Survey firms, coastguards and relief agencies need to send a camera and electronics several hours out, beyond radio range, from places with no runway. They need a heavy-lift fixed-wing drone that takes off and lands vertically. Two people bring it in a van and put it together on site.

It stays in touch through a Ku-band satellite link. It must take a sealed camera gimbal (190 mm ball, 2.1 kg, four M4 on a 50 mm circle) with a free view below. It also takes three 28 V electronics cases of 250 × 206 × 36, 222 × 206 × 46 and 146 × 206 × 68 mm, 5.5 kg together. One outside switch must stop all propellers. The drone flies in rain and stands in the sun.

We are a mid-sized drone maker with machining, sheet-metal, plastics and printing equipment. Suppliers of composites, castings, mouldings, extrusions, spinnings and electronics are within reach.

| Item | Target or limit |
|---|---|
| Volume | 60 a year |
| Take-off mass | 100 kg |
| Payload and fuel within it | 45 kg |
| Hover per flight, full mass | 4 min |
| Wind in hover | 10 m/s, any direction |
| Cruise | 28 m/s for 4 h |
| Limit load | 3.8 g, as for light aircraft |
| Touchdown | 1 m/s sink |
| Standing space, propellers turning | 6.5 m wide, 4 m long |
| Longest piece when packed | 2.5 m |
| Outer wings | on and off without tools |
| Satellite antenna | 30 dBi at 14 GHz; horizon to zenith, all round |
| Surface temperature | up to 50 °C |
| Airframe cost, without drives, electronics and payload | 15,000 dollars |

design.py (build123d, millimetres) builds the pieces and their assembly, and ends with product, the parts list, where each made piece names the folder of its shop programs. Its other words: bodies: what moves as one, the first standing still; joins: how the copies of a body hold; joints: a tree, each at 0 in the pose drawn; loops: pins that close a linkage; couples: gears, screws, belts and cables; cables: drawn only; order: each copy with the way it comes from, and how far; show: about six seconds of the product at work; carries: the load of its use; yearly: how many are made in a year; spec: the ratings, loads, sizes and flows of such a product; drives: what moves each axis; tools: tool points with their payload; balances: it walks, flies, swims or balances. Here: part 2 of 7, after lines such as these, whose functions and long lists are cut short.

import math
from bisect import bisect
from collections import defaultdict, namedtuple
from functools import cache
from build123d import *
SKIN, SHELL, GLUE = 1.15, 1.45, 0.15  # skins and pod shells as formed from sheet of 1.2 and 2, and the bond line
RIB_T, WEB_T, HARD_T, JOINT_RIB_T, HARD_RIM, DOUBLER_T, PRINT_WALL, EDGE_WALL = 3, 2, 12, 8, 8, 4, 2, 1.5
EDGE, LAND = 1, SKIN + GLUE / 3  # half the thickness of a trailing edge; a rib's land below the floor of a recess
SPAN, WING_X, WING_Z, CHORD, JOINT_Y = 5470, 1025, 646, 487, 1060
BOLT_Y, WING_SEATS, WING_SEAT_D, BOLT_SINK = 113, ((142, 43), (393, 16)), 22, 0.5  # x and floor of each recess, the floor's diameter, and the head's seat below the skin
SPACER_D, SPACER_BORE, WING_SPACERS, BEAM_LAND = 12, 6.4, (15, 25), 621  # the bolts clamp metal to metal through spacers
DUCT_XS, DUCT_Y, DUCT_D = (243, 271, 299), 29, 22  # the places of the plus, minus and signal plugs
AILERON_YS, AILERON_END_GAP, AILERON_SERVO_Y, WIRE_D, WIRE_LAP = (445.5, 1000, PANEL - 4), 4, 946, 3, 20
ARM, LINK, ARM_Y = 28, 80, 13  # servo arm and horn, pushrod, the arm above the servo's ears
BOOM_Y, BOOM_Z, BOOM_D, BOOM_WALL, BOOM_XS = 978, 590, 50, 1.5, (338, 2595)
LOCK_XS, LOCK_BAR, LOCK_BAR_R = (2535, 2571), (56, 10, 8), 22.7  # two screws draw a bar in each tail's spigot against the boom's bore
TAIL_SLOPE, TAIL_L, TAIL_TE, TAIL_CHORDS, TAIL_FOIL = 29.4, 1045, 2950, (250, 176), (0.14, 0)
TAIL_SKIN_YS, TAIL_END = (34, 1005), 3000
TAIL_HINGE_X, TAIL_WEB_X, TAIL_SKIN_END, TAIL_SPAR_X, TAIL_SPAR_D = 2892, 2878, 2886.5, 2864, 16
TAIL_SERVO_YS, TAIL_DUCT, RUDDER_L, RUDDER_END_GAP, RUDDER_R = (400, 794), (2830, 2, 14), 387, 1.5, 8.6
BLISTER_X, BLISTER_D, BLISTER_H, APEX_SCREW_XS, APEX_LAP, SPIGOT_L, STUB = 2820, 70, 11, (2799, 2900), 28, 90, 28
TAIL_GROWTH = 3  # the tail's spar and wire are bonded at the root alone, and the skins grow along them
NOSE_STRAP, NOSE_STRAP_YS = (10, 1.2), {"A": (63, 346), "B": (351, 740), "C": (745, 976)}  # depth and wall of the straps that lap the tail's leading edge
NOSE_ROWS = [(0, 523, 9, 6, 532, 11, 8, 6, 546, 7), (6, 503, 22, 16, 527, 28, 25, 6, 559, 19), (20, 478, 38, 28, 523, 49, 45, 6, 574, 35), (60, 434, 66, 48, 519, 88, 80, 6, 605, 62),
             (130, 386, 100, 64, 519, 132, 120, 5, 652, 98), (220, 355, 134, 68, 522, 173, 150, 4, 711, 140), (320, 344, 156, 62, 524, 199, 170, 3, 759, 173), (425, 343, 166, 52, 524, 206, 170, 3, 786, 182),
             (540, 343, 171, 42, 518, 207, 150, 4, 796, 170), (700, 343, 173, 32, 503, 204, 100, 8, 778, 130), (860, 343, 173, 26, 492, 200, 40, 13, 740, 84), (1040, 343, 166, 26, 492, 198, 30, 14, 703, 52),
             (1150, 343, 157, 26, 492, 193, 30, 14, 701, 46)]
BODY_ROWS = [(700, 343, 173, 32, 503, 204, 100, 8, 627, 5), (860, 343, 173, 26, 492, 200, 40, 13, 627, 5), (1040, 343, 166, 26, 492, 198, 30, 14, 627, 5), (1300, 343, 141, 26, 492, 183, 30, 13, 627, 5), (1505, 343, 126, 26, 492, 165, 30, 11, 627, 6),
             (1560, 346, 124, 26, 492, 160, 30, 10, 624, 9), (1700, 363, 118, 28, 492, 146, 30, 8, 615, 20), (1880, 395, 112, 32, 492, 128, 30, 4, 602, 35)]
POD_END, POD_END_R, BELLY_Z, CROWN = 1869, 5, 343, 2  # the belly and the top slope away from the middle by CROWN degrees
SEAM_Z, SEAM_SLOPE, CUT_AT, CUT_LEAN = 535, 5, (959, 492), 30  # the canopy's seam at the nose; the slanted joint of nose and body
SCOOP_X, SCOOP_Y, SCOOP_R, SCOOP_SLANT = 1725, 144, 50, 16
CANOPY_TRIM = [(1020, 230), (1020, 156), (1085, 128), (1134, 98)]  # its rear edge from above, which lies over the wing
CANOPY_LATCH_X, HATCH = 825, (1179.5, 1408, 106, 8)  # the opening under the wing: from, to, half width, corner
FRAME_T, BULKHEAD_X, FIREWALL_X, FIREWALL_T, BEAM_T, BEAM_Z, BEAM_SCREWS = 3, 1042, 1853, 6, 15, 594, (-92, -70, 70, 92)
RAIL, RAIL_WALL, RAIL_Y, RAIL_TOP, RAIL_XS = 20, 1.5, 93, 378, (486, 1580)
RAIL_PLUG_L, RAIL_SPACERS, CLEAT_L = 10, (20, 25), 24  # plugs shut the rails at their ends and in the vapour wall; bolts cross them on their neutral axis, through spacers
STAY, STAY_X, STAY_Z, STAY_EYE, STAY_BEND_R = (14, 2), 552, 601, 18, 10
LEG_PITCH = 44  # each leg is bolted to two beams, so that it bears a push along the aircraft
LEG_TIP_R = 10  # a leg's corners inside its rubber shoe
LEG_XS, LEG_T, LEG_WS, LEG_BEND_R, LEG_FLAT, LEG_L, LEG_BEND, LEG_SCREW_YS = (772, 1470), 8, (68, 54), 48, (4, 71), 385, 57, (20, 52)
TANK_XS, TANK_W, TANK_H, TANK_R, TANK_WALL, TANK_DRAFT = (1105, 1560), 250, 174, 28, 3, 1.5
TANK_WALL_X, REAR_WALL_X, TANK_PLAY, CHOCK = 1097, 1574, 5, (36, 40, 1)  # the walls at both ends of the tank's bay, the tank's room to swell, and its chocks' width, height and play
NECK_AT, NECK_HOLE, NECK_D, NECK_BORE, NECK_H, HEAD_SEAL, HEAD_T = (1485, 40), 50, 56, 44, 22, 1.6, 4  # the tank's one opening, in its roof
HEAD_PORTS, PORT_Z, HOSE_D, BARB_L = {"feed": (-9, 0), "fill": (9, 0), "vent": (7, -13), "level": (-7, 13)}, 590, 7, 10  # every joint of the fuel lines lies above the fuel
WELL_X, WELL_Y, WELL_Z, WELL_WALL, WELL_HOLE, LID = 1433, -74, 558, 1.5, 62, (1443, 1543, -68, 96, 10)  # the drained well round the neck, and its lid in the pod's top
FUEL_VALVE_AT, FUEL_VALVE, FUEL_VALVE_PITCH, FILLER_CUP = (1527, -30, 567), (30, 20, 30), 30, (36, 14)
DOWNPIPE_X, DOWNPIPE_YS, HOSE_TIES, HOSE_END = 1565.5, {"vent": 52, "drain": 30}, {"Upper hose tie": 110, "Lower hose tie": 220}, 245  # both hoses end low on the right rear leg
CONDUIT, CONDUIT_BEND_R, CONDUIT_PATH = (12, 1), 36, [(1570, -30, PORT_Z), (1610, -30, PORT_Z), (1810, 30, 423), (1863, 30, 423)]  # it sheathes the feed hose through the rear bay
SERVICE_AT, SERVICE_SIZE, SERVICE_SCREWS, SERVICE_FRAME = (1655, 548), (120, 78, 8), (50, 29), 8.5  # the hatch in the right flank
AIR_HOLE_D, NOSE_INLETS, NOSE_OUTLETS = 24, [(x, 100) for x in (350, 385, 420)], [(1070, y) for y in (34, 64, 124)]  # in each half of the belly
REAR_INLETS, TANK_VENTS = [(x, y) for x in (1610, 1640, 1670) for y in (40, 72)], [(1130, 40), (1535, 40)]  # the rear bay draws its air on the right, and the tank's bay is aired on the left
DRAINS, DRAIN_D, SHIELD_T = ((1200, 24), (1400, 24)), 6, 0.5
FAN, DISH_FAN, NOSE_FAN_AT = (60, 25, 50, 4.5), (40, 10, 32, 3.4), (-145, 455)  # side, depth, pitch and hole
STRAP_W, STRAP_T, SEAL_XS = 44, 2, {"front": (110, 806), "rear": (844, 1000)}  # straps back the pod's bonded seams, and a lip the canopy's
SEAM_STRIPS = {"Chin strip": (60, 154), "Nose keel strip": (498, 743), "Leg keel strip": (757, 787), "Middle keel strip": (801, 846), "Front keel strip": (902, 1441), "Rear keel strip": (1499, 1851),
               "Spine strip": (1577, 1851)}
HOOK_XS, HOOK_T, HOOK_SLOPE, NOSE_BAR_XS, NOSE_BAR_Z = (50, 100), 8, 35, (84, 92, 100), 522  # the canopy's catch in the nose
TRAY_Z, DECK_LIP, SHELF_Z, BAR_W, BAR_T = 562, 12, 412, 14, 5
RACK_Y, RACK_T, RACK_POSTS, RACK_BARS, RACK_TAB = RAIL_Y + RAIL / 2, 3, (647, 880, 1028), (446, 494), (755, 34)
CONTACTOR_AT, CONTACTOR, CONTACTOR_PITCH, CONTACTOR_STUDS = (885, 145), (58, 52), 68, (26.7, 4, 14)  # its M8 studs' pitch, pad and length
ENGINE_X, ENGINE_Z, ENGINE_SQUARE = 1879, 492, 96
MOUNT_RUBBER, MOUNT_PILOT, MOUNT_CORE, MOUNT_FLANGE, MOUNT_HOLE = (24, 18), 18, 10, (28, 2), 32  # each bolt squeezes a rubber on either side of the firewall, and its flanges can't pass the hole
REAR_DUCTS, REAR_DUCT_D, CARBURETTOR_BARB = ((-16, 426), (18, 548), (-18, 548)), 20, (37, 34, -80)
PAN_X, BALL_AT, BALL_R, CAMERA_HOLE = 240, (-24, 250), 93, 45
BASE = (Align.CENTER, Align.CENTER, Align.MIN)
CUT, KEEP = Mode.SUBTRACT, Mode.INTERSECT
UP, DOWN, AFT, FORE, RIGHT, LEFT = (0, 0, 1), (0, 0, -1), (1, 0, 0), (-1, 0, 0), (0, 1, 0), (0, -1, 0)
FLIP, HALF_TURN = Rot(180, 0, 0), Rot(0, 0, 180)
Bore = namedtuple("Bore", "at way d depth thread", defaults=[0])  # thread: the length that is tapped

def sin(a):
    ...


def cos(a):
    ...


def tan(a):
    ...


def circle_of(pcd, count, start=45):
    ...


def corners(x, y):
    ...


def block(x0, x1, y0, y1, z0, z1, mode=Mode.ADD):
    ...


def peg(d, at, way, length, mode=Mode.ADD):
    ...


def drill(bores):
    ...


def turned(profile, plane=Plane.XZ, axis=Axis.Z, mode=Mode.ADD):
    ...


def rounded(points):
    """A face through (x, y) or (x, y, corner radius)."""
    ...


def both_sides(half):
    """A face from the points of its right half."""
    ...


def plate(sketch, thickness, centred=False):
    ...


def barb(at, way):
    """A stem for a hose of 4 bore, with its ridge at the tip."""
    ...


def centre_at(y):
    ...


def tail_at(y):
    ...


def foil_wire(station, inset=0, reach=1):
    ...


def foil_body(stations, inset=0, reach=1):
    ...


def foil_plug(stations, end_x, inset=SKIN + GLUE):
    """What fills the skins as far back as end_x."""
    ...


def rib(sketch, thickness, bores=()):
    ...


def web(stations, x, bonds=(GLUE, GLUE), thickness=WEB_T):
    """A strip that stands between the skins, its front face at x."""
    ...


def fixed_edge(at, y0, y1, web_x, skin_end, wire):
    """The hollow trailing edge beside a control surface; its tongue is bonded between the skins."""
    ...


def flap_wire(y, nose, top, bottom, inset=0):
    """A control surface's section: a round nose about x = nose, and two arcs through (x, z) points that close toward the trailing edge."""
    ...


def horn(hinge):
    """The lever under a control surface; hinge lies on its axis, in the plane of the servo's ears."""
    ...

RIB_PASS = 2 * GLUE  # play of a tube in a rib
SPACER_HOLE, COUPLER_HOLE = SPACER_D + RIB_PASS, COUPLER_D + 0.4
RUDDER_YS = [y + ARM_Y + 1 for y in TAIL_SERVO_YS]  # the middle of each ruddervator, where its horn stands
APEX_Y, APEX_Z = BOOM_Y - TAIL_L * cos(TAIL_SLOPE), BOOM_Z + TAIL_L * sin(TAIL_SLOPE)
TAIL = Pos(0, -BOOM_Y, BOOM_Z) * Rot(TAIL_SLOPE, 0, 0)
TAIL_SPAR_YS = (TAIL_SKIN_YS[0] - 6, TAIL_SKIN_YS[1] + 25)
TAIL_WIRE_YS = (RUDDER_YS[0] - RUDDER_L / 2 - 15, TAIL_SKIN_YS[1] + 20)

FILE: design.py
def make_tail_web():
    return web([tail_at(TAIL_SKIN_YS[0] + GLUE), tail_at(TAIL_SKIN_YS[1] - GLUE)], TAIL_WEB_X)


def make_nose_strap(letter):
    """Laps the seam of the tail's skins from inside, from rib to rib."""
    (deep, wall), (root, end) = NOSE_STRAP, (tail_at(y) for y in NOSE_STRAP_YS[letter])
    with BuildPart() as strap:
        add(foil_body([root, end], SKIN + GLUE, 0.9))
        split(bisect_by=Plane((root.nose + deep, root.y, 0), z_dir=(root.y - end.y, end.nose - root.nose, 0)))
        add(foil_body([tail_at(root.y - 1), tail_at(end.y + 1)], SKIN + GLUE + wall, 0.9), mode=CUT)
    return strap.part


def make_tail_edge():
    end = RUDDER_YS[0] - RUDDER_L / 2 - RUDDER_END_GAP
    return fixed_edge(tail_at, TAIL_SKIN_YS[0], end, TAIL_WEB_X, TAIL_SKIN_END, Axis((TAIL_HINGE_X, end, 0), LEFT))


def make_ruddervator():
    def section(y, inset=0):
        rows = [((TAIL_TE - TAIL_HINGE_X - 9 * inset) * f, RUDDER_R + (EDGE + 1.2 * inset - RUDDER_R) * g) for f, g in ((0, 0), (0.5, 0.45), (1, 1))]
        return flap_wire(y, 0, rows, [(x, -z) for x, z in rows], inset)

    half = RUDDER_L / 2
    with BuildPart() as rudder:
        add(Solid.make_loft([section(-half), section(half)], True))
        for s in (1, -1):
            add(Solid.make_loft([section(s * 6, 1), section(s * (half - 5), 1)], True), mode=CUT)
            peg(7, (12, s * (half + 1), 0), (0, -s, 0), 10, CUT)  # lets the powder out
        add(horn(Pos(0, -ARM_Y - 1, 0)))
        peg(WIRE_D + 0.25, (0, -half, 0), RIGHT, RUDDER_L, CUT)
    return rudder.part


SLEEVE_LOCK = Pos(sum(LOCK_XS) / 2, 0, 0) * Rot(-TAIL_SLOPE, 0, 0) * Pos(0, 0, -LOCK_BAR_R)  # under the lock bar, in the panel's frame
LOCK_TAPS = [Bore((x - sum(LOCK_XS) / 2, 0, 0), UP, 5, LOCK_BAR[2], LOCK_BAR[2]) for x in LOCK_XS]
SPIGOT_D, PLUG_SEAT = BOOM_D - 2 * BOOM_WALL - 0.3, 12


@cache
def make_tail_sleeve():
    root, r, start = TAIL_SKIN_YS[0], BOOM_D / 2, BOOM_XS[1]
    with BuildPart() as sleeve:
        with BuildSketch(Plane.XY):
            add(rounded([(start - SPIGOT_L, 0), (start - SPIGOT_L, SPIGOT_D / 2 - 1), (start - SPIGOT_L + 2, SPIGOT_D / 2), (start, SPIGOT_D / 2), (start, r), (TAIL_END, r, 18), (TAIL_END, 0)]))
        revolve(axis=Axis.X)
        add(foil_body([tail_at(2), tail_at(root - GLUE)]))
        add(foil_plug([tail_at(root - 1), tail_at(root + STUB)], TAIL_WEB_X - GLUE))
        turned([(start - SPIGOT_L, 0), (start - SPIGOT_L, COUPLER_HOLE / 2), (start - SPIGOT_L + PLUG_SEAT, COUPLER_HOLE / 2), (start - SPIGOT_L + 20, r - 4), (start + 4, r - 4), (start + 8, r - 2.5),
                (TAIL_END - 20, r - 2.5), (TAIL_END - 6, 8), (TAIL_END - 6, 0)], Plane.XY, Axis.X, CUT)
        with Locations(SLEEVE_LOCK * Pos(0, 0, 1.4)):  # the bar's bed
            Box(LOCK_BAR[0] + 8, LOCK_BAR[1] + 6, LOCK_BAR[2] + 1, align=BASE)
        with Locations(SLEEVE_LOCK):
            Box(LOCK_BAR[0] + RIB_PASS, LOCK_BAR[1] + RIB_PASS, 2 * LOCK_BAR[2] + RIB_PASS, mode=CUT)
        add(foil_plug([tail_at(10), tail_at(root + STUB + 1)], TAIL_SPAR_X - 12, 3.5), mode=CUT)
        peg(TAIL_SPAR_D + RIB_PASS, (TAIL_SPAR_X, TAIL_SPAR_YS[0], 0), RIGHT, 60, CUT)
    return sleeve.part


def make_lock_bar():
    with BuildPart() as bar:
        Box(*LOCK_BAR, align=BASE)
        drill(LOCK_TAPS)
    return bar.part


APEX_SEATS = (7, 5)  # the screws' seats above the lap


@cache
def make_apex(upper):
    """The left half of the apex, or its mirror image before mirroring: one laps over the other."""
    end, tip = TAIL_SKIN_YS[1] + GLUE, tail_at(TAIL_L)._replace(y=0)
    centre = Pos(0, 0, APEX_Z)
    mitre, slanted = Pos(0, -APEX_Y, APEX_Z) * Rot(TAIL_SLOPE / 2, 0, 0), tip._replace(foil=(TAIL_FOIL[0] / cos(TAIL_SLOPE / 2), 0))

    def body(y0, y1, *inside):
        return Solid.make_loft([TAIL * foil_wire(tail_at(y0), *inside), mitre * foil_wire(slanted, *inside), centre * foil_wire(tip._replace(y=y1), *inside)], True)

    with BuildPart() as apex:
        add(body(end, APEX_LAP - GLUE))
        add(TAIL * foil_plug([tail_at(end - STUB), tail_at(end + 1)], TAIL_WEB_X - GLUE))
        add(body(end - STUB - 1, -APEX_LAP - 5, 3, 0.9).split(Plane((TAIL_SPAR_X - 12, 0, 0), z_dir=FORE)), mode=CUT)
        block(tip.nose - 5, TAIL_END, -APEX_LAP, APEX_LAP, APEX_Z, APEX_Z + (-20 if upper else 20), CUT)
        peg(TAIL_SPAR_D + RIB_PASS, (TAIL * Pos(TAIL_SPAR_X, TAIL_SPAR_YS[1] + TAIL_GROWTH, 0)).position, -TAIL.y_axis.direction, 60, CUT)
        peg(WIRE_D + 0.2, (TAIL * Pos(TAIL_HINGE_X, TAIL_WIRE_YS[1] + TAIL_GROWTH, 0)).position, -TAIL.y_axis.direction, 25, CUT)
        for x, seat in zip(APEX_SCREW_XS, APEX_SEATS):
            peg(4.5 if upper else 5, (x, 0, APEX_Z - 20), UP, 40, CUT)
            if upper:
                peg(28, (x, 0, APEX_Z + seat), UP, 20, CUT)
    return apex.part


# ---------------------------------------------------------------- pod

SEAM = Plane((0, 0, SEAM_Z), x_dir=(cos(SEAM_SLOPE), 0, sin(SEAM_SLOPE)), z_dir=(-sin(SEAM_SLOPE), 0, cos(SEAM_SLOPE)))
SLANT = Plane((CUT_AT[0], 0, CUT_AT[1]), x_dir=(sin(CUT_LEAN), 0, cos(CUT_LEAN)), z_dir=(cos(CUT_LEAN), 0, -sin(CUT_LEAN)))  # looks aft
KEEL_SEAM = Plane((0, GLUE / 2, 0), z_dir=RIGHT)
FRAME_XS = [WING_X + x + BEAM_T / 2 for x, _ in WING_SEATS]
TOP_Z = BODY_ROWS[0][8]


def blend(rows, x):
    """The row at x, on curves that pass through the given rows and never overshoot them."""
    rates = [[(v - u) / (b[0] - a[0]) for u, v in zip(a, b)] for a, b in zip(rows, rows[1:])]
    slopes = [rates[0], *([2 * p * q / (p + q) if p * q > 0 else 0 for p, q in zip(a, b)] for a, b in zip(rates, rates[1:])), rates[-1]]
    k = min(max(bisect([r[0] for r in rows], x) - 1, 0), len(rows) - 2)
    h = rows[k + 1][0] - rows[k][0]
    t = (x - rows[k][0]) / h
    return [(1 + 2 * t) * (1 - t) ** 2 * a + t * (1 - t) ** 2 * h * p + t * t * (3 - 2 * t) * b + t * t * (t - 1) * h * q for a, b, p, q in zip(rows[k], rows[k + 1], slopes[k], slopes[k + 1])]


def pod_corners(rows, x, inset=0, past=0):
    """The right half of the section at x as (y, z, corner radius), from the keel to the top; it reaches past the middle by past."""
    def lines(x):
        _, belly, belly_w, _, crease, w, _, lean, top, _ = blend(rows, x)
        lower = math.degrees(math.atan2(w - belly_w, crease - belly - belly_w * tan(CROWN)))
        normals = [(sin(CROWN), -cos(CROWN)), (cos(lower), -sin(lower)), (cos(lean), sin(lean)), (sin(CROWN), cos(CROWN))]
        return list(zip(normals, [(0, belly), (w, crease), (w, crease), (0, top)]))

    sides, grown = [], []
    for ((a, b), (y, z)), (_, (y1, z1)) in zip(lines(x), lines(x + 0.01)):
        grown.append(inset * math.hypot(1, (a * (y1 - y) + b * (z1 - z)) / 0.01))
        sides.append((a, b, a * y + b * z - grown[-1]))
    row = blend(rows, x)
    meet = [((c * e - b * f) / (a * e - b * d), (a * f - c * d) / (a * e - b * d), max(row[k] - g, 1)) for (a, b, c), (d, e, f), k, g in zip(sides, sides[1:], (3, 6, 9), map(min, grown, grown[1:]))]
    keel, top = ((-past, (c + a * past) / b) for a, b, c in (sides[0], sides[3]))
    return [keel, *meet, top]


def pod_edges(rows, x, inset=0, past=0):
    points = pod_corners(rows, x, inset, past)
    spots = [Vector(x, p[0], p[1]) for p in points]
    edges, here = [], spots[0]
    for before, corner, after, (_, _, radius) in zip(spots, spots[1:], spots[2:], points[1:]):
        u, v = (before - corner).normalized(), (after - corner).normalized()
        half = u.get_angle(v) / 2
        start, end = corner + u * radius / tan(half), corner + v * radius / tan(half)
        edges += [Edge.make_line(here, start), Edge.make_three_point_arc(start, corner + (u + v).normalized() * radius * (1 / sin(half) - 1), end)]
        here = end
    return edges + [Edge.make_line(here, spots[-1])]


def pod_loft(rows, start, inset, whole):
    """One smooth loft from each row to the next, sewn together."""
    def section(x):
        edges = pod_edges(rows, x, inset, 0 if whole else inset)
        return Wire(edges + ([e.mirror(Plane.XZ) for e in edges[::-1]] if whole else [Edge.make_line(edges[-1] @ 1, edges[0] @ 0)]))

    xs = [start, *(row[0] for row in rows[1:-1]), rows[-1][0] + inset]
    spans = [Solid.make_loft([section(a + (b - a) * k / 3) for k in range(4)]) for a, b in zip(xs, xs[1:])]
    walls = [face for span in spans for face in span.faces() if face.bounding_box().size.X > 1]
    return Solid(Shell(walls + [Face(section(xs[0])), Face(section(xs[-1]))])).fix()


@cache
def nose_loft(inset=0, whole=False):
    return pod_loft(NOSE_ROWS, inset, inset, whole)


def scoop_axis():
    way = Vector(cos(SCOOP_SLANT), -sin(SCOOP_SLANT), 0)
    return Vector(SCOOP_X, SCOOP_Y + SCOOP_R / cos(SCOOP_SLANT), ENGINE_Z) - way * 60, way


@cache
def body_loft(inset=0):
    """The right half of the body, closed at the rear, with its air scoop."""
    with BuildPart() as body:
        add(pod_loft(BODY_ROWS, BODY_ROWS[0][0] - 20 - inset, inset, False))
        split(bisect_by=Plane((POD_END - inset, 0, 0), z_dir=(-cos(CROWN), -sin(CROWN), 0)))
        fillet([edge for edge in body.faces().sort_by(Axis.X)[-1].edges() if edge.center().Y > 1], POD_END_R - inset)
        peg(2 * (SCOOP_R + inset), *scoop_axis(), 260, CUT)
    return body.part


def on_flank(rows, x, z):
    """A place on the right upper flank; its z points out of the wall."""
    def spot(x):
        row = blend(rows, x)
        return Vector(x, row[5] - (z - row[4]) * tan(row[7]), z)

    lean, along = blend(rows, x)[7], (spot(x + 1) - spot(x - 1)).normalized()
    return Location(Plane(spot(x), x_dir=along, z_dir=Vector(0, -sin(lean), cos(lean)).cross(along)))


def on_skin(x, y, side):
    """A place on the body's top (1) or belly (-1); its z points out of the wall."""
    def spot(x, y):
        return Vector(x, y, pod_corners(BODY_ROWS, x)[-(side > 0)][1] - side * abs(y) * tan(CROWN))

    along = (spot(x + 1, y) - spot(x - 1, y)).normalized()
    return Location(Plane(spot(x, y), x_dir=along, z_dir=along.cross(spot(x, y + 1) - spot(x, y)) * side))


def half_width(rows, x, z, inset=SHELL + GLUE):
    return Wire(pod_edges(rows, x, inset)).intersect(Plane.XY.offset(z)).vertices()[0].Y


def in_bilge(x, z, inset):
    """A place inside the nose's right lower flank; its z points into the nose."""
    def spot(x, z):
        _, (y0, z0, _), (y1, z1, _), *_ = pod_corners(NOSE_ROWS, x, inset)
        return Vector(x, y0 + (y1 - y0) * (z - z0) / (z1 - z0), z)

    along = (spot(x + 1, z) - spot(x - 1, z)).normalized()
    return Location(Plane(spot(x, z), x_dir=along, z_dir=along.cross(spot(x, z + 1) - spot(x, z))))


def through(place, d):
    return Bore(tuple((place * Pos(0, 0, 3)).position), tuple(-place.z_axis.direction), d, 8)


def left_hand(bores):
    return [b._replace(at=(b.at[0], -b.at[1], b.at[2]), way=(b.way[0], -b.way[1], b.way[2])) for b in bores]


BELLY = Pos(0, 0, BELLY_Z) * Rot(CROWN, 0, 0)  # the right half of the belly's outside
SWITCH_AT, MASTER_AT, FILLER_AT = (on_flank(BODY_ROWS, *at) for at in ((1305, 586), (1345, 586), (1512, 594)))
DOWNPIPES = [on_skin(DOWNPIPE_X, y, -1) for y in DOWNPIPE_YS.values()]
LID_FIXINGS = [on_skin(x, y, 1) for x in (LID[0] + 8, LID[1] - 8) for y in (LID[2] + 8, LID[3] - 8)]
BUSHES = {"Deck bush": (12, 7), "Loom bush": (16, 11)}  # hole and bore; those round the tank's bay are filled with sealant
SERVICE = on_flank(BODY_ROWS, *SERVICE_AT)
SERVICE_FIXINGS = [on_flank(BODY_ROWS, SERVICE_AT[0] + x, SERVICE_AT[1] + z) for x, z in corners(*SERVICE_SCREWS)]
LEG_HOLES = [(s * LEG_PITCH / 2, y) for s in (-1, 1) for y in LEG_SCREW_YS]
LEG_BEAM_XS = [x + s * LEG_PITCH / 2 for x in LEG_XS for s in (-1, 1)]
CANOPY_LATCH = on_flank(NOSE_ROWS, CANOPY_LATCH_X, SEAM_Z + CANOPY_LATCH_X * tan(SEAM_SLOPE))
RECEIVER_AT, RECEIVER = in_bilge(290, 436, SHELL + 0.5), (40, 24, 22)
ANTENNA_AT, ANTENNA, NAVIGATOR = in_bilge(520, 420, SHELL + 0.2), (60, 14, 2), (36, 36, 12)
LATCH_STUDS = ((-7, 22), (7, 22), (0, -9))  # two below the seam, one in the canopy


def leg_bores(x):
    return [through(BELLY * Pos(x + u, y, 0) * Rot(180, 0, 0), 6.6) for u, y in LEG_HOLES]


def body_bores(hand):
    bores = leg_bores(LEG_XS[1]) + [Bore((WING_X + x, BOLT_Y, TOP_Z), DOWN, SPACER_HOLE, 9) for x, _ in WING_SEATS]
    bores += [Bore((POD_END + 1, ENGINE_SQUARE / 2, ENGINE_Z + s * ENGINE_SQUARE / 2), FORE, MOUNT_HOLE, 7) for s in (1, -1)]
    bores += [Bore((POD_END + 1, abs(y), z), FORE, REAR_DUCT_D, 7) for y, z in REAR_DUCTS if y * hand > 0]
    bores += [through(on_skin(x, y, -1), d) for d, spots in ((AIR_HOLE_D, NOSE_OUTLETS + (REAR_INLETS if hand > 0 else TANK_VENTS)), (DRAIN_D, DRAINS)) for x, y in spots]
    if hand < 0:
        return left_hand(bores)
    hose = BUSHES["Deck bush"][0]
    bores += [through(at, d) for d, places in ((SWITCH[0] + 0.5, (SWITCH_AT, MASTER_AT)), (FILLER_CUP[0] + 1, [FILLER_AT]), (hose, DOWNPIPES)) for at in places]
    return bores + [Bore((POD_END + 1, *CONDUIT_PATH[-1][1:]), FORE, hose, 7)]


def lid_outline(grow=0):
    x0, x1, y0, y1, radius = LID
    with BuildSketch(Plane(((x0 + x1) / 2, (y0 + y1) / 2, TOP_Z - 15))) as outline:
        RectangleRounded(x1 - x0 + 2 * grow, y1 - y0 + 2 * grow, radius + grow)
    return outline.sketch


@cache
def body_shell():
    with BuildPart() as shell:
        add(body_loft())
        split(bisect_by=SLANT)
        add(body_loft(SHELL), mode=CUT)
        split(bisect_by=KEEL_SEAM)
        with BuildSketch(Plane((sum(HATCH[:2]) / 2, 0, TOP_Z - 10))):
            RectangleRounded(HATCH[1] - HATCH[0], 2 * HATCH[2], HATCH[3])
        extrude(amount=20, mode=CUT)
    return shell.part


def make_body_half(hand):
    with BuildPart() as half:
        add(body_shell() if hand > 0 else body_shell().mirror(Plane.XZ))
        drill(body_bores(hand))
        extrude(lid_outline(), 20, mode=CUT)
        if hand > 0:
            extrude(SERVICE * service_outline(), 10, both=True, mode=CUT)
    return half.part


def service_outline(grow=0):
    length, high, radius = SERVICE_SIZE
    with BuildSketch() as outline:
        RectangleRounded(length + 2 * grow, high + 2 * grow, radius + grow)
    return outline.sketch


def flank_slab(outer, inner):
    """What lies between two depths under the right flank, round the service hatch."""
    def section(x):
        points = [(on_flank(BODY_ROWS, x, SERVICE_AT[1] + z) * Pos(0, 0, -depth)).position for z, depth in ((-60, outer), (60, outer), (60, inner), (-60, inner))]
        return Wire.make_polygon([(x, p.Y + (p.X - x) * tan(SERVICE_TAPER), p.Z) for p in points])

    return Solid.make_loft([section(SERVICE_AT[0] + 20 * k) for k in range(-4, 5)])


SERVICE_TAPER = math.degrees(math.atan2(-SERVICE.x_axis.direction.Y, SERVICE.x_axis.direction.X))

def make_service_frame():
    with BuildPart() as frame:
        add(flank_slab(SHELL + GLUE, SHELL + GLUE + SERVICE_FRAME))
        extrude(SERVICE * service_outline(8), 20, both=True, mode=KEEP)
        with BuildSketch(Plane(SERVICE)):
            RectangleRounded(SERVICE_SIZE[0] - 12, SERVICE_SIZE[1] - 10, 30)
        extrude(amount=20, both=True, mode=CUT)
        drill(through(at * Pos(0, 0, -depth), 5) for at in SERVICE_FIXINGS for depth in (0, 6))
    return frame.part


def make_service_cover():
    with BuildPart() as cover:
        add(flank_slab(0, SHELL + GLUE / 2))
        extrude(SERVICE * service_outline(-0.4), 20, both=True, mode=KEEP)
        drill(through(at, 4.5) for at in SERVICE_FIXINGS)
        with BuildSketch(Plane(SERVICE)):  # the regulator's air leaves here
            with GridLocations(10, 0, 9, 1):
                SlotOverall(40, 4, rotation=90)
        extrude(amount=20, both=True, mode=CUT)
    return cover.part


def make_heat_shield():
    """Faces the rear wall ahead of a silencer; x runs outward along the wall."""
    keel, (y0, z0, radius), (y1, z1, _), *_ = pod_corners(BODY_ROWS, POD_END - 5, POD_END_R + 2)
    inner, top = (ENGINE_SQUARE + MOUNT_HOLE) / 2 + 4, ENGINE_Z - 36
    return rib(rounded([(inner, keel[1] + inner * tan(CROWN), 3), (y0, z0, radius), (y0 + (y1 - y0) * (top - z0) / (z1 - z0), top, 3), (inner, top, 3)]), SHIELD_T)


NOSE_BORES = leg_bores(LEG_XS[0]) + [through(CANOPY_LATCH * Pos(x, y, 0), 3.4) for x, y in LATCH_STUDS[:2]] + [Bore((x, y, BELLY_Z - 1), UP, AIR_HOLE_D, 12) for x, y in NOSE_INLETS]
CANOPY_BORES = [through(CANOPY_LATCH * Pos(*LATCH_STUDS[2], 0), 3.4)]
CANOPY_BORES += left_hand(CANOPY_BORES)


@cache
def make_nose_half():
    with BuildPart() as half:
        add(nose_loft())
        split(bisect_by=SLANT.offset(-GLUE), keep=Keep.BOTTOM)
        split(bisect_by=SEAM, keep=Keep.BOTTOM)
        add(nose_loft(SHELL), mode=CUT)
        split(bisect_by=KEEL_SEAM)
        peg(2 * CAMERA_HOLE, (PAN_X, 0, BELLY_Z - 5), UP, 45, CUT)
        drill(NOSE_BORES)
    return half.part


def canopy_trim():
    """What the router takes off the canopy's rear, in the seam's plane."""
    points = [((x + 1) / cos(SEAM_SLOPE) + (x - CANOPY_TRIM[0][0]) * 0.03, y) for x, y in CANOPY_TRIM]
    half = [(1250, points[0][1]), points[0], (*points[1], 12), (*points[2], 60), (*points[3], 24)]
    return rounded(half + [(p[0], -p[1], *p[2:]) for p in half[::-1]])


def make_canopy():
    with BuildPart() as canopy:
        add(nose_loft(0, True))
        split(bisect_by=SEAM.offset(GLUE))
        extrude(SEAM.offset(-5) * canopy_trim(), 200, mode=CUT)
        add(nose_loft(SHELL, True), mode=CUT)
        drill(CANOPY_BORES)
    return canopy.part


def make_seam_strip(name):
    """Laps the seam of the pod's halves from inside."""
    rows, top, (x0, x1) = NOSE_ROWS if SEAM_STRIPS[name][1] < CUT_AT[0] else BODY_ROWS, name == "Spine strip", SEAM_STRIPS[name]

    def section(x):
        faces = [[(x, y, pod_corners(rows, x, inset)[-top][1] + (1 - 2 * top) * abs(y) * tan(CROWN)) for y in (-STRAP_W / 3, 0, STRAP_W / 3)] for inset in (SHELL + GLUE, SHELL + GLUE + STRAP_T)]
        return Wire.make_polygon(faces[0] + faces[1][::-1])

    with BuildPart() as strip:
        add(Solid.make_loft([section(x0 + (x1 - x0) * k / 16) for k in range(17)]))
    return strip.part


def hull(inset, x0=840, x1=BULKHEAD_X):
    """A length of the room inside the body."""
    sections = [pod_edges(BODY_ROWS, x, inset) for x in range(x0, x1 + 20, 20)]
    return Solid.make_loft([Wire(edges + [edge.mirror(Plane.XZ) for edge in edges[::-1]]) for edges in sections])


def make_joint_strap():
    """Laps the slanted joint of nose and body from inside, round belly and flanks."""
    with BuildPart() as strap:
        add(hull(SHELL + GLUE))
        split(bisect_by=SLANT.offset(-STRAP_W / 2))
        split(bisect_by=SLANT.offset(STRAP_W / 2), keep=Keep.BOTTOM)
        block(800, BULKHEAD_X - 1, -250, 250, 300, TOP_Z - 17, KEEP)
        add(hull(SHELL + GLUE + STRAP_T), mode=CUT)
    return strap.part


@cache
def make_canopy_seal(end):
    """A lip inside the nose's rim, which locates the canopy and keeps the rain out."""
    def section(x):
        seam = SEAM_Z + x * tan(SEAM_SLOPE)
        faces = [[Wire(pod_edges(NOSE_ROWS, x, inset)).intersect(Plane.XY.offset(seam + z)).vertices()[0] for z in (-8, 0, 6)] for inset in (SHELL + GLUE / 2, SHELL + STRAP_T)]
        return Wire.make_polygon([tuple(v) for v in faces[0] + faces[1][::-1]])

    x0, x1 = SEAL_XS[end]
    count = round((x1 - x0) / 25)
    with BuildPart() as seal:
        add(Solid.make_loft([section(x0 + (x1 - x0) * k / count) for k in range(count + 1)]))
    return seal.part


NOSE_BAR_NOTCH = NOSE_BAR_XS[0] + 3


def make_nose_bar():
    def wall(x):
        return x, half_width(NOSE_ROWS, x, NOSE_BAR_Z + HOOK_T, SHELL + GLUE / 2)

    half = [(NOSE_BAR_NOTCH, HOOK_T / 2 + 0.4), (NOSE_BAR_XS[0], HOOK_T / 2 + 2), *map(wall, NOSE_BAR_XS)]
    return sheet(rounded(half + [(x, -y) for x, y in half[::-1]]), NOSE_BAR_Z, HOOK_T)


def make_canopy_hook():
    """Slides down and aft under the nose bar, so that the air can't lift the canopy's front."""
    def crown(x):
        return x, pod_corners(NOSE_ROWS, x, SHELL + GLUE)[-1][1] - HOOK_T / 2 * tan(CROWN)

    def lip(x):
        return x, NOSE_BAR_Z - 0.4 - (x - NOSE_BAR_NOTCH) * tan(HOOK_SLOPE)

    (front, rear), back, tip = HOOK_XS, NOSE_BAR_NOTCH - 1.5, lip(NOSE_BAR_NOTCH + 7)
    with BuildSketch() as outline:
        with BuildLine():
            Spline(*[crown(front + (rear - front) * k / 5) for k in range(6)])
            FilletPolyline(crown(rear), (back, crown(front)[1] - 8), lip(back), tip, (tip[0] - 4, tip[1] - 9), (back - 16, tip[1] - 9), (back - 16, crown(front)[1] - 18), crown(front), radius=2)
        make_face()
    return rib(outline.sketch, HOOK_T)


def make_wing_seat():
    """The saddle between pod and wing, round the hatch."""
    x0, x1, half = BULKHEAD_X + 12, LID[0] - 5, BOLT_Y + 12
    with BuildPart() as seat:
        with BuildSketch(Plane.YZ.offset(x0)):
            Polygon((0, TOP_Z + GLUE), (half, TOP_Z + GLUE - half * tan(CROWN)), (half, WING_Z + 2), (-half, WING_Z + 2), (-half, TOP_Z + GLUE - half * tan(CROWN)), align=None)
        extrude(amount=x1 - x0, dir=AFT)
        add(Pos(WING_X, 0, WING_Z) * foil_body([centre_at(-150), centre_at(150)], -GLUE / 3), mode=CUT)
        with BuildSketch(Plane(((x0 + x1) / 2, 0, TOP_Z - 10))):
            RectangleRounded(x1 - x0 - 16, 2 * BOLT_Y - 18, 8)
            with Locations(((sum(HATCH[:2]) - x0 - x1) / 2, 0)):
                RectangleRounded(HATCH[1] - HATCH[0] - 4, 2 * half - 18, HATCH[3])
        extrude(amount=40, mode=CUT)
        drill(Bore((WING_X + x, s * BOLT_Y, TOP_Z - 10), UP, SPACER_HOLE, 40) for x, _ in WING_SEATS for s in (1, -1))
    return seat.part


def frame_sketch(x):
    """The room inside the body at x, in (y, z), less the bond line."""
    half = pod_corners(BODY_ROWS, x, SHELL + GLUE)
    return rounded(half + [(-y, *rest) for y, *rest in half[-2:0:-1]])


def frame(x, cuts, thickness=FRAME_T):
    """A bulkhead with its front face at x; cuts are (y, z, width, height, radius)."""
    half, strip = STRAP_W / 3 + 0.5, pod_corners(BODY_ROWS, x + thickness, SHELL + STRAP_T + 2 * GLUE)[0][1]
    with BuildSketch() as outline:
        add(frame_sketch(x + thickness))
        if x < SEAM_STRIPS["Rear keel strip"][1]:
            add(both_sides([(half, BELLY_Z), (half, strip + half * tan(CROWN)), (0, strip)]), mode=CUT)
        for y, z, width, high, radius in cuts:
            with Locations((y, z)):
                Circle(width / 2, mode=CUT) if width == high == 2 * radius else RectangleRounded(width, high, radius, mode=CUT)
    return plate(Plane.YZ.offset(x) * outline.sketch, thickness)


def round_cuts(d, spots):
    return [(y, z, d, d, d / 2) for y, z in spots]


RAIL_CUTS = [(s * RAIL_Y, RAIL_TOP - RAIL / 2, RAIL + RIB_PASS, RAIL + RIB_PASS, 0.5) for s in (1, -1)]
DECK_DUCTS = [("Deck bush", -116, 585), ("Loom bush", -90, 583)]  # the leads' ways through the rear frame and the rear wall
NOSE_DUCTS = [("Loom bush", -125, 400), ("Loom bush", CONTACTOR_AT[1], 441.5), ("Loom bush", 160, 490), ("Deck bush", NOSE_FAN_AT[0], 505)]  # minus, plus, the rack's leads and the fan's
SHEET_INSERT_HOLE = 6.1
WINDOW_ZS = (542, 588)  # the two recessed fields of the front bulkhead


def duct_cuts(ducts):
    return [cut for name, y, z in ducts for cut in round_cuts(BUSHES[name][0], [(y, z)])]


def fan_holes(u, v):
    return [(u + a, v + b) for a, b in corners(FAN[2] / 2, FAN[2] / 2)]


def make_front_bulkhead():
    fan = round_cuts(FAN[0] - 3, [NOSE_FAN_AT]) + round_cuts(SHEET_INSERT_HOLE, fan_holes(*NOSE_FAN_AT))
    return frame(BULKHEAD_X, RAIL_CUTS + [(0, z, 280, 38, 3) for z in WINDOW_ZS] + fan + duct_cuts(NOSE_DUCTS) + stay_slot(BULKHEAD_X), WEB_T)


def make_bulkhead_panel():
    with BuildSketch() as panel:
        with Locations((0, sum(WINDOW_ZS) / 2)):
            RectangleRounded(296, 98, 6)
        for y, z, *size in stay_slot(BULKHEAD_X + WEB_T):
            with Locations((y, z)):
                RectangleRounded(*size, mode=CUT)
    return plate(Plane.YZ.offset(BULKHEAD_X + WEB_T) * panel.sketch, WEB_T)


def make_wing_frame(k):
    """The front one is open to the nose above the deck, the rear one shut."""
    tank = (0, RAIL_TOP + TANK_H / 2 + 1, TANK_W + 2 * TANK_PLAY, TANK_H + 2 * TANK_PLAY - 2, TANK_R + 2)
    rails = [(y, z + 2, w, h + 4, r) for y, z, w, h, r in RAIL_CUTS]
    leads = duct_cuts(DECK_DUCTS) if k else [(0, 581, 228, 24, 6)]
    return frame(FRAME_XS[k], [tank, *rails, *leads, *round_cuts(5.5, [(y, BEAM_Z + 12) for y in BEAM_SCREWS])])


def make_vapour_wall():
    """With the decks and the rear frame it shuts the tank's bay off from the batteries and the switchgear."""
    return frame(TANK_WALL_X, [*RAIL_CUTS, (0, TRAY_Z + 50, 500, 100, 1)], WEB_T)


def make_rear_wall():
    """Shuts the tank's bay off from the ignition, the regulator and the backup battery."""
    return frame(REAR_WALL_X, RAIL_CUTS + duct_cuts(DECK_DUCTS) + round_cuts(CONDUIT[0] + RIB_PASS, [CONDUIT_PATH[0][1:]]), WEB_T)


def make_firewall():
    start, way = scoop_axis()
    rear = FIREWALL_X + FIREWALL_T
    scoop_y = (start + way * (rear - start.X) / way.X).Y
    with BuildPart() as wall:
        add(frame(FIREWALL_X, round_cuts(REAR_DUCT_D, REAR_DUCTS) + round_cuts(CONDUIT[0] + RIB_PASS, [CONDUIT_PATH[-1][1:]])
                  + round_cuts(MOUNT_PILOT, [(y, ENGINE_Z + z) for y, z in corners(ENGINE_SQUARE / 2, ENGINE_SQUARE / 2)]), FIREWALL_T))
        with BuildSketch(Plane.YZ.offset(FIREWALL_X)):
            with Locations((scoop_y, ENGINE_Z), (-scoop_y, ENGINE_Z)):
                Ellipse((SCOOP_R + 3) / cos(SCOOP_SLANT), SCOOP_R + 3)
        extrude(amount=FIREWALL_T, mode=CUT)
    return wall.part


BEAM_TOP, BEAM_HALF = TOP_Z - SHELL - GLUE, BOLT_Y + 20
WING_BEAM_BORES = [Bore((0, s * BOLT_Y, BEAM_LAND), DOWN, 6, BEAM_LAND - BEAM_Z, BEAM_LAND - BEAM_Z) for s in (1, -1)]
WING_BEAM_TAPS = [Bore((BEAM_T / 2, y, BEAM_Z + 12), FORE, 5, BEAM_T, BEAM_T) for y in BEAM_SCREWS] + [Bore((0, s * BEAM_HALF, STAY_Z), (0, -s, 0), 5, 14.5, 11.5) for s in (1, -1)]


def make_wing_beam():
    half = [(50, BEAM_Z + 16, 10), (60, BEAM_Z, 4), (BEAM_HALF, BEAM_Z, 1), (BEAM_HALF, BEAM_LAND, 4), (BOLT_Y - 12, BEAM_LAND), (BOLT_Y - 24, BEAM_TOP - (BOLT_Y - 24) * tan(CROWN))]
    with BuildPart() as beam:
        extrude(Plane.YZ * both_sides(half + [(0, BEAM_TOP)]), BEAM_T / 2, both=True)
        drill(WING_BEAM_BORES + WING_BEAM_TAPS)
    return beam.part


LEG_BEAM_BORES = [Bore(tuple((BELLY * Pos(0, y, SHELL)).position), tuple(BELLY.z_axis.direction), 6, 19, 15) for y in LEG_SCREW_YS]
RAIL_Z, RAIL_IN = RAIL_TOP - RAIL / 2, RAIL_Y - RAIL / 2
LEG_BEAM_BORES += [Bore((0, RAIL_IN, RAIL_Z), LEFT, 6, 19, 15.5)]
LEG_BEAM_BORES += left_hand(LEG_BEAM_BORES)


def make_leg_beam():
    keel, edge = BELLY_Z + SHELL + GLUE, RAIL_Y + RAIL / 2
    half = [(edge, keel + edge * tan(CROWN)), (edge, RAIL_TOP - RAIL), (RAIL_IN, RAIL_TOP - RAIL), (RAIL_IN, RAIL_TOP - 0.5, 2)]
    with BuildPart() as beam:
        extrude(Plane.YZ * both_sides([(0, keel)] + half), HARD_T / 2, both=True)
        drill(LEG_BEAM_BORES)
    return beam.part


RAIL_BOLT_XS = [STAY_X, *LEG_BEAM_XS]
RAIL_BORES = [Bore((x, s * RAIL / 2, 0), (0, -s, 0), d, 4) for x in RAIL_BOLT_XS for s, d in ((1, SPACER_D + 0.1), (-1, 6.6))]
RAIL_BORES += [Bore((x, s * RAIL / 2, 0), (0, -s, 0), SHEET_INSERT_HOLE if (x, s) == (RACK_POSTS[0], -1) else 4.5, 4) for x in RACK_POSTS for s in (1, -1)]


def make_keel_rail():
    with BuildPart() as rail:
        with BuildSketch(Plane.YZ.offset(RAIL_XS[0])):
            RectangleRounded(RAIL, RAIL, 2)
            RectangleRounded(RAIL - 2 * RAIL_WALL, RAIL - 2 * RAIL_WALL, 0.5, mode=CUT)
        extrude(amount=RAIL_XS[1] - RAIL_XS[0])
        drill(RAIL_BORES)
    return rail.part


def make_rail_plug():
    with BuildPart() as plug:
        with BuildSketch():
            RectangleRounded(RAIL - 2 * RAIL_WALL - RIB_PASS, RAIL - 2 * RAIL_WALL - RIB_PASS, 1)
        extrude(amount=RAIL_PLUG_L / 2, both=True)
        chamfer(plug.edges().filter_by(Plane.XY), 0.5)
    return plug.part


def rail_saddle(wall, z0, z1):
    """The section of a piece that is bonded round three sides of a rail, from the rail's axis."""
    with BuildSketch() as section:
        with Locations((0, (z0 + z1) / 2)):
            Rectangle(RAIL + RIB_PASS + 2 * wall, z1 - z0)
        with Locations((0, math.copysign(RAIL, z0 + z1) / -2)):
            Rectangle(RAIL + RIB_PASS, 2 * RAIL + RIB_PASS, mode=CUT)
    return Plane.YZ * section.sketch


def make_rail_cleat():
    """Ties a rail to the rear frame, ahead of the legs; x = 0 lies on the frame."""
    with BuildPart() as cleat:
        extrude(rail_saddle(3, -RAIL / 2 - 3, RAIL / 2 - 1), -CLEAT_L)
        extrude(rail_saddle(12, -RAIL / 2 - 6, RAIL / 2 - 1), -4)
    return cleat.part


STAY_Y = RAIL_IN + RAIL_WALL + RAIL_SPACERS[1]
STAY_RUN = (FRAME_XS[0] - BEAM_T / 2 - STAY_X, STAY_Z - RAIL_Z)
STAY_L, STAY_SLOPE, STAY_RISE = math.hypot(*STAY_RUN), math.degrees(math.atan2(STAY_RUN[1], STAY_RUN[0])), BEAM_HALF - STAY_Y
STAY_BORES = [Bore((0, 0, STAY[1]), DOWN, 6.1, STAY[1]), Bore((STAY_L, 0, STAY_RISE + STAY[1]), DOWN, 5.1, STAY[1])]


def make_nose_stay():
    """A strip with a slight joggle; x runs from its front eye to its rear one."""
    wide, thick = STAY
    with BuildPart() as stay:
        with BuildSketch(Plane.XZ):
            with BuildLine():
                FilletPolyline(*[(x, z + thick / 2) for x, z in ((-wide, 0), (STAY_EYE, 0), (STAY_L - STAY_EYE, STAY_RISE), (STAY_L + wide, STAY_RISE))], radius=STAY_BEND_R + thick / 2)
                offset(amount=thick / 2)
            make_face()
        extrude(amount=wide, both=True)
        with BuildSketch(Plane((STAY_L / 2, 0, 0))):
            SlotCenterToCenter(STAY_L, wide)
        extrude(amount=STAY_RISE + thick, mode=KEEP)
        drill(STAY_BORES)
    return stay.part


def stay_slot(x):
    """A stay's way through a wall, as a cut of frame()."""
    part = (x - STAY_X) / STAY_RUN[0]
    return [(s * (STAY_Y + STAY[1] / 2 + STAY_RISE * part), RAIL_Z + STAY_RUN[1] * part, 7, STAY[0] + 6, 2) for s in (1, -1)]


LEG_BORES = [Bore((x, y, 0), DOWN, 6.6, LEG_T) for x, y in LEG_HOLES]
LEG_BLADE = Pos(0, LEG_FLAT[1], -LEG_T - LEG_BEND_R) * Rot(-LEG_BEND, 0, 0) * Pos(0, 0, LEG_BEND_R)  # where the bend ends, on the underside


def make_leg():
    with BuildPart() as leg:
        block(-LEG_WS[0] / 2, LEG_WS[0] / 2, *LEG_FLAT, -LEG_T, 0)
        revolve(leg.faces().sort_by(Axis.Y)[-1], Axis((0, LEG_FLAT[1], -LEG_T - LEG_BEND_R), FORE), LEG_BEND)
        extrude(LEG_BLADE * rounded([(-LEG_WS[0] / 2, 0), (LEG_WS[0] / 2, 0), (LEG_WS[1] / 2, LEG_L, LEG_TIP_R), (-LEG_WS[1] / 2, LEG_L, LEG_TIP_R)]), LEG_T)
        drill(LEG_BORES)
    return leg.part


def make_foot():
    """A closed shoe over the leg's tip, with rounded corners."""
    half, depth, wall = LEG_WS[1] / 2 + 0.3, 12, 1.5
    with BuildPart() as foot:
        block(-half - wall, half + wall, -depth, 2.5, -wall, LEG_T + wall)
        fillet(foot.edges().filter_by(lambda edge: edge.center().Y > -depth + 1), 3)
        extrude(Plane.XY.offset(-0.05) * rounded([(-half, -depth), (half, -depth), (half, 0.05, LEG_TIP_R), (-half, 0.05, LEG_TIP_R)]), LEG_T + 0.1, mode=CUT)
    return foot.part


def tank_body(inset=0):
    with BuildPart() as body:
        with BuildSketch():
            RectangleRounded(TANK_XS[1] - TANK_XS[0] - 2 * inset, TANK_W - 2 * inset, TANK_R + 8 - inset)
        extrude(amount=TANK_H / 2 - inset, both=True, taper=TANK_DRAFT)
        fillet(body.edges().filter_by(lambda e: abs(e.center().Z) > TANK_H / 3), TANK_R - inset)
    return body.part


TANK = Pos(sum(TANK_XS) / 2, 0, RAIL_TOP + TANK_H / 2)
NECK = Pos(*NECK_AT, RAIL_TOP + TANK_H)
TANK_BORES = [through(TANK.inverse() * NECK, NECK_HOLE)]


def make_tank():
    with BuildPart() as tank:
        add(tank_body())
        add(tank_body(TANK_WALL), mode=CUT)
        drill(TANK_BORES)
    return tank.part


def make_tank_chock():
    """Bonded astride a rail, it stops the tank along the aircraft; x = 0 lies in the tank's end, on the rail's axis."""
    wide, high, play = CHOCK
    back, top = TANK_XS[0] - TANK_WALL_X - WEB_T - GLUE, RAIL / 2 + GLUE
    with BuildPart() as chock:
        extrude(Pos(back, 0, 0) * rail_saddle(2.5, -RAIL / 4, top + 1), -TANK_R + 8)
        extrude(Plane.XZ * rounded([(back, top), (back, top + high), (back - 6, top + high), (back - TANK_R + 8, top + 8), (back - TANK_R + 8, top)]), wide / 2, both=True)
        for s in (1, -1):
            add(Pos((TANK_XS[0] - TANK_XS[1]) / 2, s * RAIL_Y, (RAIL + TANK_H) / 2) * tank_body(-play), mode=CUT)
    return chock.part


HEAD_Z = NECK_H + HEAD_SEAL
HEAD_TOP, HEAD_SPIGOT, HEAD_PORT_Z, NECK_THREAD = HEAD_Z + HEAD_T, NECK_H - 8, PORT_Z - NECK.position.Z, (NECK_H - 10, NECK_H)
HEAD_BARBS = {"feed": ((HEAD_PORTS["feed"][0], -6, HEAD_PORT_Z), LEFT), "fill": ((HEAD_PORTS["fill"][0], 6, HEAD_PORT_Z), RIGHT), "vent": ((*HEAD_PORTS["vent"], HEAD_TOP), UP)}
DIP_BARBS = {name: ((*HEAD_PORTS[name], HEAD_SPIGOT), DOWN) for name in HEAD_BARBS}


def make_tank_neck():
    """Its flange is spin-welded to the bare tank."""
    return make_turned([(NECK_BORE / 2, -TANK_WALL), (NECK_HOLE / 2 - 0.1, -TANK_WALL), (NECK_HOLE / 2 - 0.1, 0), (35, 0), (35, 3), (NECK_D / 2, 3), (NECK_D / 2, NECK_H), (NECK_BORE / 2, NECK_H)])


def make_tank_gasket():
    """Drawn at its free thickness; the nut squeezes it by a fifth."""
    return make_turned([(r, z) for r, z in ((NECK_BORE / 2, NECK_H - 0.2), (NECK_D / 2 - 1.5, NECK_H - 0.2), (NECK_D / 2 - 1.5, HEAD_Z + 0.2), (NECK_BORE / 2, HEAD_Z + 0.2))])


def make_tank_head():
    """Comes out with its probe and all three inner hoses."""
    with BuildPart() as head:
        turned([(0, HEAD_SPIGOT), (NECK_BORE / 2 - 0.2, HEAD_SPIGOT), (NECK_BORE / 2 - 0.2, HEAD_Z), (NECK_D / 2 - 1.5, HEAD_Z), (NECK_D / 2 - 1.5, HEAD_TOP), (0, HEAD_TOP)])
        peg(10, (*HEAD_PORTS["level"], HEAD_SPIGOT), DOWN, HEAD_SPIGOT + TANK_H - TANK_WALL - 6)
        for name, (at, way) in HEAD_BARBS.items():
            x, y = HEAD_PORTS[name]
            if way != UP:
                block(x - 4, x + 4, -6, 6, HEAD_TOP, HEAD_PORT_Z + 4)
                peg(2.8, (x, y, HEAD_PORT_Z), way, 6, CUT)
            peg(2.8, (x, y, HEAD_SPIGOT), UP, at[2] - HEAD_SPIGOT + 1.6, CUT)
            barb(at, way)
            barb(*DIP_BARBS[name])
    return head.part


def make_neck_nut():
    r, (low, _) = NECK_D / 2, NECK_THREAD
    with BuildPart() as nut:
        turned([(r, low), (r + 4, low), (r + 4, HEAD_TOP + 3), (r - 5, HEAD_TOP + 3), (r - 5, HEAD_TOP), (r, HEAD_TOP)])
        drill(Bore((x, y, low), UP, 6, HEAD_TOP) for x, y in circle_of(NECK_D + 11, 12))
    return nut.part


def make_hose_clip():
    """An ear clip as it is pinched on its hose; z = 0 lies at the barb's root."""
    with BuildPart() as clip:
        peg(HOSE_D + 1, (0, 0, 1), UP, 5)
        block(0, HOSE_D / 2 + 2.5, -1.5, 1.5, 1, 6)
        peg(HOSE_D - 0.2, (0, 0, 1), UP, 5, CUT)
    return clip.part


WELL_END, WELL_DUCT = REAR_WALL_X - GLUE, (1490, 604)
FUEL_VALVE_SCREWS = [(FUEL_VALVE_AT[0], FUEL_VALVE_AT[1] + s * FUEL_VALVE_PITCH / 2, FUEL_VALVE_AT[2]) for s in (1, -1)]
VALVE_BARBS = [((s * FUEL_VALVE[0] / 2, 0, PORT_Z - FUEL_VALVE_AT[2]), (s, 0, 0)) for s in (-1, 1)]
DRAIN_BARB, FILLER_SEAT = ((DOWNPIPE_X, DOWNPIPE_YS["drain"], WELL_Z), DOWN), FILLER_AT * Pos(0, 0, -FILLER_CUP[1])


def make_fuel_well():
    """Holds the tank's head, the valve and the filler, and lines the PC round them; what leaks or is spilt leaves by its drain."""
    outside, inside = (hull(SHELL + GLUE + wall, WELL_X - 10, REAR_WALL_X + 10) for wall in (0, WELL_WALL))
    wall, (cup_d, cup_depth), vent = WELL_WALL, FILLER_CUP, (DOWNPIPE_X, DOWNPIPE_YS["vent"], WELL_Z)
    lip = (CONDUIT_PATH[0][0] - 3, *CONDUIT_PATH[0][1:])
    with BuildPart() as room:
        block(WELL_X + wall, WELL_END - wall, WELL_Y + wall, 200, WELL_Z + wall, TOP_Z)
        add(inside, mode=KEEP)
    with BuildPart() as shoulder:  # relieved, as the formed shell is less true in its tight radius
        block(WELL_X - 1, WELL_END + 1, 122, 200, TOP_Z - 13, TOP_Z)
        add(hull(SHELL + 3 * GLUE, WELL_X - 10, REAR_WALL_X + 10), mode=CUT)
    with BuildPart() as well:
        block(WELL_X, WELL_END, WELL_Y, 200, WELL_Z, TOP_Z)
        add(outside, mode=KEEP)
        add([room.part, shoulder.part], mode=CUT)
        extrude(lid_outline(-5), 20, mode=CUT)
        for at in LID_FIXINGS:
            with Locations(at * Pos(0, 0, -SHELL - GLUE - 0.1) * FLIP):
                Cylinder(5.5, 8, align=BASE)
                Cylinder(2.5, 7, align=BASE, mode=CUT)
        with Locations(FILLER_AT * Pos(0, 0, -0.2) * FLIP):
            Cylinder(cup_d / 2, cup_depth + wall - 0.2, align=BASE)
            Cylinder(cup_d / 2 - wall, cup_depth - 0.2, align=BASE, mode=CUT)
            Cylinder(FILLER[0] / 2 + 0.25, cup_depth + wall, align=BASE, mode=CUT)
        peg(5, (FILLER_SEAT * Pos(0, 0, 3)).position, FILLER_SEAT.y_axis.direction, cup_d / 2 + 1, CUT)  # the cup drains into the well
        for at in FUEL_VALVE_SCREWS:
            peg(9, at, DOWN, at[2] - WELL_Z)
        peg(HOSE_D + 4, vent, UP, 12)
        peg(CONDUIT[0] + 4, lip, AFT, 6)  # the conduit ends behind this lip, which keeps the hose off its edge
        barb(*DRAIN_BARB)
        drill([Bore((*NECK_AT, WELL_Z), UP, WELL_HOLE, wall), Bore(vent, UP, HOSE_D + 0.2, 12), Bore(DRAIN_BARB[0], UP, 2.8, wall), Bore(CONDUIT_PATH[0], AFT, CONDUIT[0] + RIB_PASS, 5),
               Bore(lip, AFT, HOSE_D + 1, 3), Bore((WELL_DUCT[0], WELL_Y, WELL_DUCT[1]), RIGHT, BUSHES["Deck bush"][0], wall), *(Bore(at, DOWN, 4, 7) for at in FUEL_VALVE_SCREWS)])
    return well.part


def make_well_lid():
    outside, inside = (hull(depth, WELL_X - 10, REAR_WALL_X + 10) for depth in (0, SHELL + GLUE / 2))
    with BuildPart() as lid:
        extrude(lid_outline(-0.4), 20)
        add(outside, mode=KEEP)
        add(inside, mode=CUT)
        drill(through(at, 4.5) for at in LID_FIXINGS)
    return lid.part


def make_fuel_valve():
    with BuildPart() as valve:
        add(make_box(FUEL_VALVE))
        with BuildSketch():
            SlotCenterToCenter(FUEL_VALVE_PITCH, 8, rotation=90)
        extrude(amount=3)
        for at, way in VALVE_BARBS:
            barb(at, way)
        drill([Bore(VALVE_BARBS[0][0], AFT, 2.8, FUEL_VALVE[0]), *(Bore((0, s * FUEL_VALVE_PITCH / 2, 0), UP, 3.4, 3) for s in (1, -1))])
    return valve.part


def make_filler_valve():
    with BuildPart() as valve:
        add(make_panel_unit(*FILLER))
        barb((0, 0, -FILLER[2]), DOWN)
    return valve.part


def make_fuel_conduit():
    d, wall = CONDUIT
    with BuildPart() as conduit:
        with BuildLine() as path:
            FilletPolyline(*CONDUIT_PATH, radius=CONDUIT_BEND_R)
        with BuildSketch(Plane(CONDUIT_PATH[0], z_dir=AFT)):
            Circle(d / 2)
            Circle(d / 2 - wall, mode=CUT)
        sweep(path=path.wire())
    return conduit.part


LEG_HOSE_XS = {"vent": 18, "drain": 10}


def make_hose_tie(name):
    """Round the leg's blade and the two hoses under it."""
    half, r = (LEG_WS[0] + (LEG_WS[1] - LEG_WS[0]) * (HOSE_TIES[name] - 2) / LEG_L) / 2, HOSE_D / 2
    inside = rounded([(-half, 0), (LEG_HOSE_XS["drain"] - 1, -HOSE_D, r), (LEG_HOSE_XS["vent"] + 3, -HOSE_D, r), (half, 0), (half, LEG_T), (-half, LEG_T)])
    with BuildSketch() as loop:
        add(offset(inside, 1.2, mode=Mode.PRIVATE))
        with Locations((half - 8, -HOSE_D / 2 - 3)):
            Rectangle(4, 5)
        add(inside, mode=CUT)
    return rib(loop.sketch, 3.6)


def make_strap(half, z0, z1, radius):
    with BuildPart() as strap:
        with BuildSketch(Plane.YZ):
            edge = RAIL_Y + RAIL / 2
            loop = [(edge, z0, 2), (half, z0 + RAIL + 14, radius), (half, z1, radius)] if half > edge else [(half, z0, 2), (half, z1, radius)]
            inside = both_sides(loop)
            add(offset(inside, 1.2, mode=Mode.PRIVATE))
            add(inside, mode=CUT)
        extrude(amount=10, both=True)
    return strap.part


# ---------------------------------------------------------------- trays and electrics

TRAY_TOP, SHELF_TOP, PACK_Z = TRAY_Z + FRAME_T, SHELF_Z + WEB_T, RAIL_TOP + WEB_T

PLUS_X, MINUS_X, SIGNAL_X = (WING_X + x for x in DUCT_XS)
LEAD_D, MAIN_LEAD_D, LEAD_OFFSET, LUG_PALM = 6.5, 9, 3.4, 2.5
LUGS = {"Cable lug": (5, LEAD_D, 1, 22), "Twin lug": (5, LEAD_D, 2, 22), "Main lug": (5, MAIN_LEAD_D, 1, 25), "Contactor lug": (8, MAIN_LEAD_D, 1, 30)}  # stud, lead, number of leads, length
SPRING_WASHERS = {5: (5.3, 11, 1.2), 8: (8.4, 18, 2)}  # DIN 6796, pressed flat
FUSE_PITCH, FUSE_BLADE, FUSE_X, FUSE_TERMINAL = 30, 1, 1221.5, 12  # each plus lead has a fuse between the bar and a copper terminal, so that no contact is clamped through nylon
FUSE_YS, TWIN_YS, BAR_FIXINGS = [s * DUCT_Y + y for s in (-1, 1) for y in (-7, 7)], [-79, 79], (-10, 10)
BARS = {"Bus bar": (FUSE_X - FUSE_PITCH, [*FUSE_YS, 50]), "Return bar": (MINUS_X, [*TWIN_YS, -93])}  # x, and the taps' y with the main lead's last
